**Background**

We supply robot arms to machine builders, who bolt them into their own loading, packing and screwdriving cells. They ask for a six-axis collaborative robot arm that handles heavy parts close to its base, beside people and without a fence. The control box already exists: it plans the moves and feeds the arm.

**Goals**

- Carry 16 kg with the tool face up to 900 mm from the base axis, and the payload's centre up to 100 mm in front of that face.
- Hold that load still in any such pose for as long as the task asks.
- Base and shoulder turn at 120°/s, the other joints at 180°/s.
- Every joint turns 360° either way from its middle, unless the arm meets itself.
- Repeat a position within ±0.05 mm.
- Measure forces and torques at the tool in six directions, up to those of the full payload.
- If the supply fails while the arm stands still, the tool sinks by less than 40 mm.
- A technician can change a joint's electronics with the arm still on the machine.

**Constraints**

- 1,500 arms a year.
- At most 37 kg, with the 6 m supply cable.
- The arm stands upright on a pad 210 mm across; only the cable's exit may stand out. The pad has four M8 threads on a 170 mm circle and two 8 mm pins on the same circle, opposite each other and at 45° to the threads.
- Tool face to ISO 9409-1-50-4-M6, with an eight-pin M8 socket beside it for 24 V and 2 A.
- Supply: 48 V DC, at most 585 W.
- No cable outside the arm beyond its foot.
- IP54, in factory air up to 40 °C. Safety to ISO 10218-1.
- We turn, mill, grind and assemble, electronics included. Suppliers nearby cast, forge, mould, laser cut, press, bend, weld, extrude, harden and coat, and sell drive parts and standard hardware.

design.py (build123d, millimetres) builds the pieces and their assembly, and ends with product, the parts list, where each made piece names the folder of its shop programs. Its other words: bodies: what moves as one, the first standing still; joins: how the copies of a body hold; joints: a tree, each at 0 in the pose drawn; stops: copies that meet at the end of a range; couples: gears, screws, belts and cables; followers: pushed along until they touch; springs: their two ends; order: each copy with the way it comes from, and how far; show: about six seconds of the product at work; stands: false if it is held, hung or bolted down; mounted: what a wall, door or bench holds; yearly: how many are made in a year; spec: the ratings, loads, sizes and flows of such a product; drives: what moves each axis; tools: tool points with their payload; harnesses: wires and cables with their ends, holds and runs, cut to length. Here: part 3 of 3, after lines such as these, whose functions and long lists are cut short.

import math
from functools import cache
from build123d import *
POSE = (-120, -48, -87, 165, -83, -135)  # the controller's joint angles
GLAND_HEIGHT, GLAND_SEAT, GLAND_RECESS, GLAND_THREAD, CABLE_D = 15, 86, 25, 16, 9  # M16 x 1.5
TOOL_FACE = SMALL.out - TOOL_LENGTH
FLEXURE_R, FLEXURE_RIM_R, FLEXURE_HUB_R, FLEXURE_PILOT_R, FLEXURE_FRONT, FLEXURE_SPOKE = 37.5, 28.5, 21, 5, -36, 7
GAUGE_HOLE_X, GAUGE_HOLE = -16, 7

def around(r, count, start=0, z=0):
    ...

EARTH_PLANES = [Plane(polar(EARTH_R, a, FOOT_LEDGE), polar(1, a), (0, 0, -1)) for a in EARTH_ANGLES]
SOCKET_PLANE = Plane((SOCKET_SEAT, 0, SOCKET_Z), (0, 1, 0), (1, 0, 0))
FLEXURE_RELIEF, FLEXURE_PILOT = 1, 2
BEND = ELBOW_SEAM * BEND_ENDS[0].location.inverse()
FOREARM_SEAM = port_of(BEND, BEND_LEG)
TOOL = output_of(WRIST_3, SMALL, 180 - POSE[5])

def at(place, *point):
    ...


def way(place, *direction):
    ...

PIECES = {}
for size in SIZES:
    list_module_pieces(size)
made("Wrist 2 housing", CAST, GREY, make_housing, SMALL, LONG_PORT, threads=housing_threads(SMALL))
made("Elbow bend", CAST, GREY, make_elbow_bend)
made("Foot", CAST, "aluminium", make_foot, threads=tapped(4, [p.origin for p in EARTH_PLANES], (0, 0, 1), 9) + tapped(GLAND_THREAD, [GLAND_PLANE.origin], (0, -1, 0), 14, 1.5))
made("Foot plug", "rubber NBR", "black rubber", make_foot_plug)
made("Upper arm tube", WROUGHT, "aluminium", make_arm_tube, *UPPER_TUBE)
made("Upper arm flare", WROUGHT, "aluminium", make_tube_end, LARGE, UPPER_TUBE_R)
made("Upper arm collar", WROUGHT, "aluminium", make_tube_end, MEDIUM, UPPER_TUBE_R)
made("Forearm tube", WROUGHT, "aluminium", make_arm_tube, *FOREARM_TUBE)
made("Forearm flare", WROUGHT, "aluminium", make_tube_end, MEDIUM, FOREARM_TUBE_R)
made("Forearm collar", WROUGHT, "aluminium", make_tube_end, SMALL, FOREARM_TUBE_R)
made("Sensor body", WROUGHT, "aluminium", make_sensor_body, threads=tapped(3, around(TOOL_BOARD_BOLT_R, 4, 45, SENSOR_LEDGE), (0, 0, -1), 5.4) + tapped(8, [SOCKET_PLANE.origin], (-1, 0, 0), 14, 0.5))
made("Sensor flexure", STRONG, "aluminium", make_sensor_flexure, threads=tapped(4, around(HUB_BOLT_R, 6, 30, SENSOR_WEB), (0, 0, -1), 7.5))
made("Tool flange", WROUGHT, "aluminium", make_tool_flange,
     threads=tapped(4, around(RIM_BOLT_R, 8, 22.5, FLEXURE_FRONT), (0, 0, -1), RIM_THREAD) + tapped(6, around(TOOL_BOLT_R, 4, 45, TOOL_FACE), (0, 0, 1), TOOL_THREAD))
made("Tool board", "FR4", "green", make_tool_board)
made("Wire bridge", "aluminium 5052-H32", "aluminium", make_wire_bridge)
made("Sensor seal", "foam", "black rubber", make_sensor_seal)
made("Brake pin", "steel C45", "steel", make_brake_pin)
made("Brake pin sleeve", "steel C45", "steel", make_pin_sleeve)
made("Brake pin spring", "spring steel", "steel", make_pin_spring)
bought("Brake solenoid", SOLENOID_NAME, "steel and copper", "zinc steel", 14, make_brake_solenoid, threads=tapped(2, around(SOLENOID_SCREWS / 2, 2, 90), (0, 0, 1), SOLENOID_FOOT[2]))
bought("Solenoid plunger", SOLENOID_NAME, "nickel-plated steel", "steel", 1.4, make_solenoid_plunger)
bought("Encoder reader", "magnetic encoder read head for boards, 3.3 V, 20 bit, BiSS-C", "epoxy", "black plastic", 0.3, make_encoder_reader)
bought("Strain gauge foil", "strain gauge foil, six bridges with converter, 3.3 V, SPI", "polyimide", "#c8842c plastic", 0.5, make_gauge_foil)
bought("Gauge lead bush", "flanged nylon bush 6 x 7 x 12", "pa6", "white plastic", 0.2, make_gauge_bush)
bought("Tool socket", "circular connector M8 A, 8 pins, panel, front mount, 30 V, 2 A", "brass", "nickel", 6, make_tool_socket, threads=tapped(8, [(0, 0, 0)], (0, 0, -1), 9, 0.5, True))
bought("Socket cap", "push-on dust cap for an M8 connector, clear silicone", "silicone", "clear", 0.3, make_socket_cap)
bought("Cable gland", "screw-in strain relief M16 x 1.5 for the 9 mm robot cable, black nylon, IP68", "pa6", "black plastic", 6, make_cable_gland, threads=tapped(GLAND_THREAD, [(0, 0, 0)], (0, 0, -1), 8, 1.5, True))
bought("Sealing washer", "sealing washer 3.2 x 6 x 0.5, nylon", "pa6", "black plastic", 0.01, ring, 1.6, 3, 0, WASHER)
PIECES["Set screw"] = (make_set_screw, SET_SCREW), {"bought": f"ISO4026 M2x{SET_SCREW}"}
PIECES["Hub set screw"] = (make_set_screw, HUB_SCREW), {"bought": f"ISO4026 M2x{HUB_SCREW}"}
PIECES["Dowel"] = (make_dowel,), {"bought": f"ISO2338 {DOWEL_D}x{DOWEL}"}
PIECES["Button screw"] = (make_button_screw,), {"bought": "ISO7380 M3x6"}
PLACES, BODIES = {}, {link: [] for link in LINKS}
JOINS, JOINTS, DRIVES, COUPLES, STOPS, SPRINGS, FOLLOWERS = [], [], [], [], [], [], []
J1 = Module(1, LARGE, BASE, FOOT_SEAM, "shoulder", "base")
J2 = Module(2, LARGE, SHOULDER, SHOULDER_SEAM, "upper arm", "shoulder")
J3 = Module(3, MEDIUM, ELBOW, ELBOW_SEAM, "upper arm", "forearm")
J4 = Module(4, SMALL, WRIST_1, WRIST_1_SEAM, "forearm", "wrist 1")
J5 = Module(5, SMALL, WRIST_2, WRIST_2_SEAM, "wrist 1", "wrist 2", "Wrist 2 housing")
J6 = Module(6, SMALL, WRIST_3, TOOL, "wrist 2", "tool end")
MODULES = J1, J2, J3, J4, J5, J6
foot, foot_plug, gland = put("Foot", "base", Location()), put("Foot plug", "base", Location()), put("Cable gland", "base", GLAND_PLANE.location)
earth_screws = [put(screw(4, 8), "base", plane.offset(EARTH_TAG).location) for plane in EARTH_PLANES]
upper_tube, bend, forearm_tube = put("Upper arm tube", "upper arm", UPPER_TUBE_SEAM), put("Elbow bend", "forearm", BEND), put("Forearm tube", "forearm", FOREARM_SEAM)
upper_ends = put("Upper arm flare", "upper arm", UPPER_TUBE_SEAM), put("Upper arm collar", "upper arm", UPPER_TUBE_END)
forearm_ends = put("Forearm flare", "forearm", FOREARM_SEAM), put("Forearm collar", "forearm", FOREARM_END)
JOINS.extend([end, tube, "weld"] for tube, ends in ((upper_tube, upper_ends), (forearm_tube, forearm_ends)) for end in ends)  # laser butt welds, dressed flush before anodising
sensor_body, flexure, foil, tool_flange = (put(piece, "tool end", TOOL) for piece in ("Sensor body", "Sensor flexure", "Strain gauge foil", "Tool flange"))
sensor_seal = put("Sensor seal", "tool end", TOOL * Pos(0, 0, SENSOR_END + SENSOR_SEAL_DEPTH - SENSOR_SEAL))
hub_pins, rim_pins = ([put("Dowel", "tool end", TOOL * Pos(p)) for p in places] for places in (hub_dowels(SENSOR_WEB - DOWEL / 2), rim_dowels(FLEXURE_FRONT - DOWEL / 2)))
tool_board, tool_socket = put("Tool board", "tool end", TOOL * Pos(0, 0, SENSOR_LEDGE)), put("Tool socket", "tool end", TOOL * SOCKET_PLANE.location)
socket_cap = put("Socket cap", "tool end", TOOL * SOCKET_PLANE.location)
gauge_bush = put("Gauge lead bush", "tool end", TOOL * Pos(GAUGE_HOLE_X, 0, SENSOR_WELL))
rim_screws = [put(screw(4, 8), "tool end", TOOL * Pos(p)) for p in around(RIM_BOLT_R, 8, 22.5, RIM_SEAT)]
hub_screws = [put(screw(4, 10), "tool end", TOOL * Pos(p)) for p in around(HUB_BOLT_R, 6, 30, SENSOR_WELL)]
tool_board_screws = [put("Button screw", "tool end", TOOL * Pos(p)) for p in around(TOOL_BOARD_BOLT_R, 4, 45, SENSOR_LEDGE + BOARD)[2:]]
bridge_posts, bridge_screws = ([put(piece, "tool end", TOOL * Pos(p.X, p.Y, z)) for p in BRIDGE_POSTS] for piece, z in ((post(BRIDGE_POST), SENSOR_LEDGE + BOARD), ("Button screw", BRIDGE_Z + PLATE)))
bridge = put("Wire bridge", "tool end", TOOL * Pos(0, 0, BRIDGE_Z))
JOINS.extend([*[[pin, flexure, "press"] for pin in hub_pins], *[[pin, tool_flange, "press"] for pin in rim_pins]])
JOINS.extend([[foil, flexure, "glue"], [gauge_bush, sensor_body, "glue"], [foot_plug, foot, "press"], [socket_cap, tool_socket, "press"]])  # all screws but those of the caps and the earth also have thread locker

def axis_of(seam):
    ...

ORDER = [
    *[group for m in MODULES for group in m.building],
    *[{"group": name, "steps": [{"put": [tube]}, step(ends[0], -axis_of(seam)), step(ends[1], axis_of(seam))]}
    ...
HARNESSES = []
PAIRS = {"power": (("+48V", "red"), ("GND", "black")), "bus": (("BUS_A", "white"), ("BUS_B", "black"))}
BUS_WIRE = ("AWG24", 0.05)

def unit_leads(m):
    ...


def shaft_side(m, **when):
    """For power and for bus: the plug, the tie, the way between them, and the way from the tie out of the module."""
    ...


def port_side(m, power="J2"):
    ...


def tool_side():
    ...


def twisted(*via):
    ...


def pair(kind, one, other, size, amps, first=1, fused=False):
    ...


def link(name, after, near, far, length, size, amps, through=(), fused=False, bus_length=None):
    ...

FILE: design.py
def base_cable():
    # the cable is 6 m long, with three power cores, a twisted pair and the screen's drain wire; it ends here behind the foot
    ends = {"box": {"by": "open", "at": (0, GLAND_SEAT + 60, GLAND_HEIGHT), "out": (0, -1, 0)}, "jacket": {"by": "strip", "at": (0, GLAND_SEAT - 30, GLAND_HEIGHT), "along": (0, -1, 0)}}
    holds, runs, wires = {"gland": {"by": gland, "at": (0, GLAND_SEAT + 7, GLAND_HEIGHT), "along": (0, 1, 0)}}, [["box", 53, "gland", 37, "jacket"]], []
    for kind, wire, first, (end, tie, tail, down) in zip(PAIRS, (("AWG16", 7.5), BUS_WIRE), (1, 3), shaft_side(J1)):
        ends[f"{kind} plug"], holds[kind] = end, tie
        runs += [twisted(kind, *tail, f"{kind} plug"), twisted(kind, 270, *down, (0, 15, 30), "jacket")]
        wires += pair(kind, "jacket", f"{kind} plug", *wire, first)
    for net, core, wire, stud, plane, length in zip(("PE", "SCREEN"), (5, 6), ("AWG16 silicone green-yellow", "AWG22 silicone black"), earth_screws, EARTH_PLANES, (92, 75)):
        ends[net] = {"on": stud, "by": "ring M4", "at": plane.origin, "out": -plane.x_dir, "row": (0, 0, -1)}
        runs.append(["jacket", length, plane.x_dir * 22 + Vector(0, 12, 22), net])
        wires.append([net, f"jacket.{core}", f"{net}.1", wire])
    cores = (("+48V", "red AWG16", 7.5), ("GND", "black AWG16", 7.5), ("BUS_A", "white AWG24", 0.05), ("BUS_B", "black AWG24", 0.05), ("PE", "green-yellow AWG16", 0), ("SCREEN", "black AWG22", 0))
    cable = {"kind": "6x1.3 screened robot cable", "d": CABLE_D, "from": "box", "to": "jacket", "cores": [[net, str(k), str(k), *rest] for k, (net, *rest) in enumerate(cores, 1)]}
    HARNESSES.append({"name": "Base cable", "after": "@J1", "ends": ends, "holds": holds, "runs": runs, "cables": [cable], "wires": wires})


def tool_leads():
    contacts = TOOL * SOCKET_PLANE.offset(-9).location
    socket = {"on": tool_socket, "by": "lead", "at": contacts.position, "out": -axis_of(contacts), "pins": {str(k): at(contacts, p) for k, p in enumerate([*around(1.9, 7), Vector()], 1)}}
    gauges = {"on": foil, "by": "lead", "at": at(TOOL, GAUGE_HOLE_X, 0, FLEXURE_FRONT + FLEXURE_PILOT), "out": axis_of(TOOL), "row": way(TOOL, 0, 1, 0), "pitch": 0.8}
    for name, end, ref, tail, size, nets, amps in (("Tool socket leads", socket, "J2", [45, at(TOOL, 20, -4, -8)], "AWG26", "AI2 AI3 DI1 DI0 +24V DO1 DO0 GND", 2),
                                                   ("Force sensor leads", gauges, "J3", [40, at(TOOL, GAUGE_HOLE_X, 0, -10)], "AWG30", "+3V3 GND SCK MISO MOSI CS", 0.02)):
        HARNESSES.append({"name": name, "after": tool_socket, "ends": {"unit": end, "board": {"board": tool_board, "ref": ref, "fitted_in_place": True}}, "runs": [{"via": ["unit", *tail, "board"], "cover": "braid"}],
                          "wires": [[net, f"unit.{k}", f"board.{k}", f"{size} PTFE {colour}", amps if net[0] in "+G" else 0.02] for k, net, colour in zip(range(1, 9), nets.split(), "white brown green yellow grey pink blue red".split())]})


for module in MODULES:
    unit_leads(module)
base_cable()
link("Base to shoulder", "@J2", port_side(J1), shaft_side(J2), 212, "AWG16", 6.5)
link("Upper arm", "@J3", port_side(J2, "J8"), port_side(J3), 463, "AWG18", 4.5, fused=True)
link("Forearm", "@J4", shaft_side(J3), port_side(J4), 540, "AWG22", 3.5, [at(BEND, 18, 0, -18), FOREARM_SEAM.position], fused=True)
link("Wrist 1 to 2", "@J5", shaft_side(J4), port_side(J5), 171, "AWG22", 2.8)
link("Wrist 2 to 3", "@J6", shaft_side(J5), port_side(J6), 165, "AWG22", 2)
link("Wrist 3 to tool", tool_socket, shaft_side(J6, after="@tool end"), tool_side(), 145, "AWG22", 1.2, bus_length=143)  # the bus takes the inside of the turn to the bridge
tool_leads()


def pose(*angles):
    return {m.name: angle - drawn for m, angle, drawn in zip(MODULES, angles, POSE)}


def copies(piece):
    make, *sizes = PIECES[piece][0]
    shape = make(*sizes)
    return [place * shape for place in PLACES[piece]]


if __name__ == "__main__":
    assembly = Compound(children=[
        *copies("Large housing"),  # Large housing
        *copies("Large cap"),  # Large cap
        *copies("Large cap gasket"),  # Large cap gasket
        *copies("Large band"),  # Large band
        *copies("Large sliding ring"),  # Large sliding ring
        *copies("Large clamp half"),  # Large clamp half
        *copies("Large output flange"),  # Large output flange
        *copies("Large cable tube"),  # Large cable tube
        *copies("Large motor shaft"),  # Large motor shaft
        *copies("Large encoder hub"),  # Large encoder hub
        *copies("Large bearing carrier"),  # Large bearing carrier
        *copies("Large heat block"),  # Large heat block
        *copies("Large thermal pad"),  # Large thermal pad
        *copies("Large brake star"),  # Large brake star
        *copies("Large joint board"),  # Large joint board
        *copies("Large shield plate"),  # Large shield plate
        *copies("Large crossed roller outer ring"),  # Large crossed roller outer ring
        *copies("Large crossed roller inner ring"),  # Large crossed roller inner ring
        *copies("Large circular spline"),  # Large circular spline
        *copies("Large flexspline"),  # Large flexspline
        *copies("Large wave generator"),  # Large wave generator
        *copies("Large stator"),  # Large stator
        *copies("Large end winding"),  # Large end winding
        *copies("Large rotor"),  # Large rotor
        *copies("Large bearing outer ring"),  # Large bearing outer ring
        *copies("Large bearing inner ring"),  # Large bearing inner ring
        *copies("Large tube bearing outer ring"),  # Large tube bearing outer ring
        *copies("Large tube bearing inner ring"),  # Large tube bearing inner ring
        *copies("Large brim O-ring"),  # Large brim O-ring
        *copies("Large flange O-ring"),  # Large flange O-ring
        *copies("Large shaft seal"),  # Large shaft seal
        *copies("Large tube seal"),  # Large tube seal
        *copies("Large preload washer"),  # Large preload washer
        *copies("Large brake disc spring"),  # Large brake disc spring
        *copies("Large wire bush"),  # Large wire bush
        *copies("Large friction washer"),  # Large friction washer
        *copies("Large circlip"),  # Large circlip
        *copies("Large motor encoder ring"),  # Large motor encoder ring
        *copies("Large output encoder ring"),  # Large output encoder ring
        *copies("Medium housing"),  # Medium housing
        *copies("Medium cap"),  # Medium cap
        *copies("Medium cap gasket"),  # Medium cap gasket
        *copies("Medium band"),  # Medium band
        *copies("Medium sliding ring"),  # Medium sliding ring
        *copies("Medium clamp half"),  # Medium clamp half
        *copies("Medium output flange"),  # Medium output flange
        *copies("Medium cable tube"),  # Medium cable tube
        *copies("Medium motor shaft"),  # Medium motor shaft
        *copies("Medium encoder hub"),  # Medium encoder hub
        *copies("Medium bearing carrier"),  # Medium bearing carrier
        *copies("Medium heat block"),  # Medium heat block
        *copies("Medium thermal pad"),  # Medium thermal pad
        *copies("Medium brake star"),  # Medium brake star
        *copies("Medium joint board"),  # Medium joint board
        *copies("Medium shield plate"),  # Medium shield plate
        *copies("Medium crossed roller outer ring"),  # Medium crossed roller outer ring
        *copies("Medium crossed roller inner ring"),  # Medium crossed roller inner ring
        *copies("Medium circular spline"),  # Medium circular spline
        *copies("Medium flexspline"),  # Medium flexspline
        *copies("Medium wave generator"),  # Medium wave generator
        *copies("Medium stator"),  # Medium stator
        *copies("Medium end winding"),  # Medium end winding
        *copies("Medium rotor"),  # Medium rotor
        *copies("Medium bearing outer ring"),  # Medium bearing outer ring
        *copies("Medium bearing inner ring"),  # Medium bearing inner ring
        *copies("Medium tube bearing outer ring"),  # Medium tube bearing outer ring
        *copies("Medium tube bearing inner ring"),  # Medium tube bearing inner ring
        *copies("Medium brim O-ring"),  # Medium brim O-ring
        *copies("Medium flange O-ring"),  # Medium flange O-ring
        *copies("Medium shaft seal"),  # Medium shaft seal
        *copies("Medium tube seal"),  # Medium tube seal
        *copies("Medium preload washer"),  # Medium preload washer
        *copies("Medium brake disc spring"),  # Medium brake disc spring
        *copies("Medium wire bush"),  # Medium wire bush
        *copies("Medium friction washer"),  # Medium friction washer
        *copies("Medium circlip"),  # Medium circlip
        *copies("Medium motor encoder ring"),  # Medium motor encoder ring
        *copies("Medium output encoder ring"),  # Medium output encoder ring
        *copies("Small housing"),  # Small housing
        *copies("Small cap"),  # Small cap
        *copies("Small cap gasket"),  # Small cap gasket
        *copies("Small band"),  # Small band
        *copies("Small sliding ring"),  # Small sliding ring
        *copies("Small clamp half"),  # Small clamp half
        *copies("Small output flange"),  # Small output flange
        *copies("Small cable tube"),  # Small cable tube
        *copies("Small motor shaft"),  # Small motor shaft
        *copies("Small encoder hub"),  # Small encoder hub
        *copies("Small bearing carrier"),  # Small bearing carrier
        *copies("Small heat block"),  # Small heat block
        *copies("Small thermal pad"),  # Small thermal pad
        *copies("Small brake star"),  # Small brake star
        *copies("Small joint board"),  # Small joint board
        *copies("Small shield plate"),  # Small shield plate
        *copies("Small crossed roller outer ring"),  # Small crossed roller outer ring
        *copies("Small crossed roller inner ring"),  # Small crossed roller inner ring
        *copies("Small circular spline"),  # Small circular spline
        *copies("Small flexspline"),  # Small flexspline
        *copies("Small wave generator"),  # Small wave generator
        *copies("Small stator"),  # Small stator
        *copies("Small end winding"),  # Small end winding
        *copies("Small rotor"),  # Small rotor
        *copies("Small bearing outer ring"),  # Small bearing outer ring
        *copies("Small bearing inner ring"),  # Small bearing inner ring
        *copies("Small tube bearing outer ring"),  # Small tube bearing outer ring
        *copies("Small tube bearing inner ring"),  # Small tube bearing inner ring
        *copies("Small brim O-ring"),  # Small brim O-ring
        *copies("Small flange O-ring"),  # Small flange O-ring
        *copies("Small shaft seal"),  # Small shaft seal
        *copies("Small tube seal"),  # Small tube seal
        *copies("Small preload washer"),  # Small preload washer
        *copies("Small brake disc spring"),  # Small brake disc spring
        *copies("Small wire bush"),  # Small wire bush
        *copies("Small friction washer"),  # Small friction washer
        *copies("Small circlip"),  # Small circlip
        *copies("Small motor encoder ring"),  # Small motor encoder ring
        *copies("Small output encoder ring"),  # Small output encoder ring
        *copies("Wrist 2 housing"),  # Wrist 2 housing
        *copies("Elbow bend"),  # Elbow bend
        *copies("Foot"),  # Foot
        *copies("Foot plug"),  # Foot plug
        *copies("Upper arm tube"),  # Upper arm tube
        *copies("Upper arm flare"),  # Upper arm flare
        *copies("Upper arm collar"),  # Upper arm collar
        *copies("Forearm tube"),  # Forearm tube
        *copies("Forearm flare"),  # Forearm flare
        *copies("Forearm collar"),  # Forearm collar
        *copies("Sensor body"),  # Sensor body
        *copies("Sensor flexure"),  # Sensor flexure
        *copies("Tool flange"),  # Tool flange
        *copies("Tool board"),  # Tool board
        *copies("Wire bridge"),  # Wire bridge
        *copies("Sensor seal"),  # Sensor seal
        *copies("Brake pin"),  # Brake pin
        *copies("Brake pin sleeve"),  # Brake pin sleeve
        *copies("Brake pin spring"),  # Brake pin spring
        *copies("Brake solenoid"),  # Brake solenoid
        *copies("Solenoid plunger"),  # Solenoid plunger
        *copies("Encoder reader"),  # Encoder reader
        *copies("Strain gauge foil"),  # Strain gauge foil
        *copies("Gauge lead bush"),  # Gauge lead bush
        *copies("Tool socket"),  # Tool socket
        *copies("Socket cap"),  # Socket cap
        *copies("Cable gland"),  # Cable gland
        *copies("Sealing washer"),  # Sealing washer
        *copies("Set screw"),  # Set screw
        *copies("Hub set screw"),  # Hub set screw
        *copies("Dowel"),  # Dowel
        *copies("Button screw"),  # Button screw
        *copies("Screw M3x8"),  # Screw M3x8
        *copies("Screw M5x35"),  # Screw M5x35
        *copies("Screw M5x16"),  # Screw M5x16
        *copies("Screw M2x5"),  # Screw M2x5
        *copies("Standoff 20"),  # Standoff 20
        *copies("Standoff 8"),  # Standoff 8
        *copies("Standoff 35"),  # Standoff 35
        *copies("Standoff 15"),  # Standoff 15
        *copies("Screw M4x30"),  # Screw M4x30
        *copies("Screw M4x12"),  # Screw M4x12
        *copies("Standoff 22"),  # Standoff 22
        *copies("Screw M3x25"),  # Screw M3x25
        *copies("Standoff 10"),  # Standoff 10
        *copies("Standoff 6"),  # Standoff 6
        *copies("Screw M4x8"),  # Screw M4x8
        *copies("Screw M4x10"),  # Screw M4x10
        *copies("Screw M5x20"),  # Screw M5x20
        *copies("Screw M4x16"),  # Screw M4x16
        *copies("Screw M3x12"),  # Screw M3x12
    ])

product = {
    "name": "Six-axis collaborative robot arm, 16 kg, 900 mm (UR16e)",
    "yearly": 1500,
    "pieces": {name: entry for name, (_, entry) in PIECES.items()},
    "bodies": BODIES,
    "joins": JOINS,
    "joints": JOINTS,
    "couples": COUPLES,
    "stops": STOPS,
    "springs": SPRINGS,
    "followers": FOLLOWERS,
    "drives": DRIVES,
    "tools": [{"on": tool_flange, "at": at(TOOL, 0, 0, TOOL_FACE), "payload_kg": 16}],  # with its centre up to 100 mm before the tool face
    "harnesses": HARNESSES,
    "order": ORDER,
    "show": [
        {"move": pose(-120, -95, -75, 260, 90, 0), "seconds": 1.3},
        {"move": pose(-120, -115, -90, 295, 90, 0), "seconds": 0.7},
        {"move": pose(-120, -85, -70, 245, 90, 0), "seconds": 0.7},
        {"move": pose(10, -85, -70, 245, 90, 200), "seconds": 1.3},
        {"move": pose(10, -120, -75, 285, 90, 360), "seconds": 1},
        {"move": pose(*POSE), "seconds": 2}],
    "stands": False,
    "mounted": [foot],
    "spec": {"grams": 33200, "volts": 48, "watts": 585, "ip": 54, "mates": [[tool_flange, "PCD 50"], [foot, "PCD 170"]]},
}
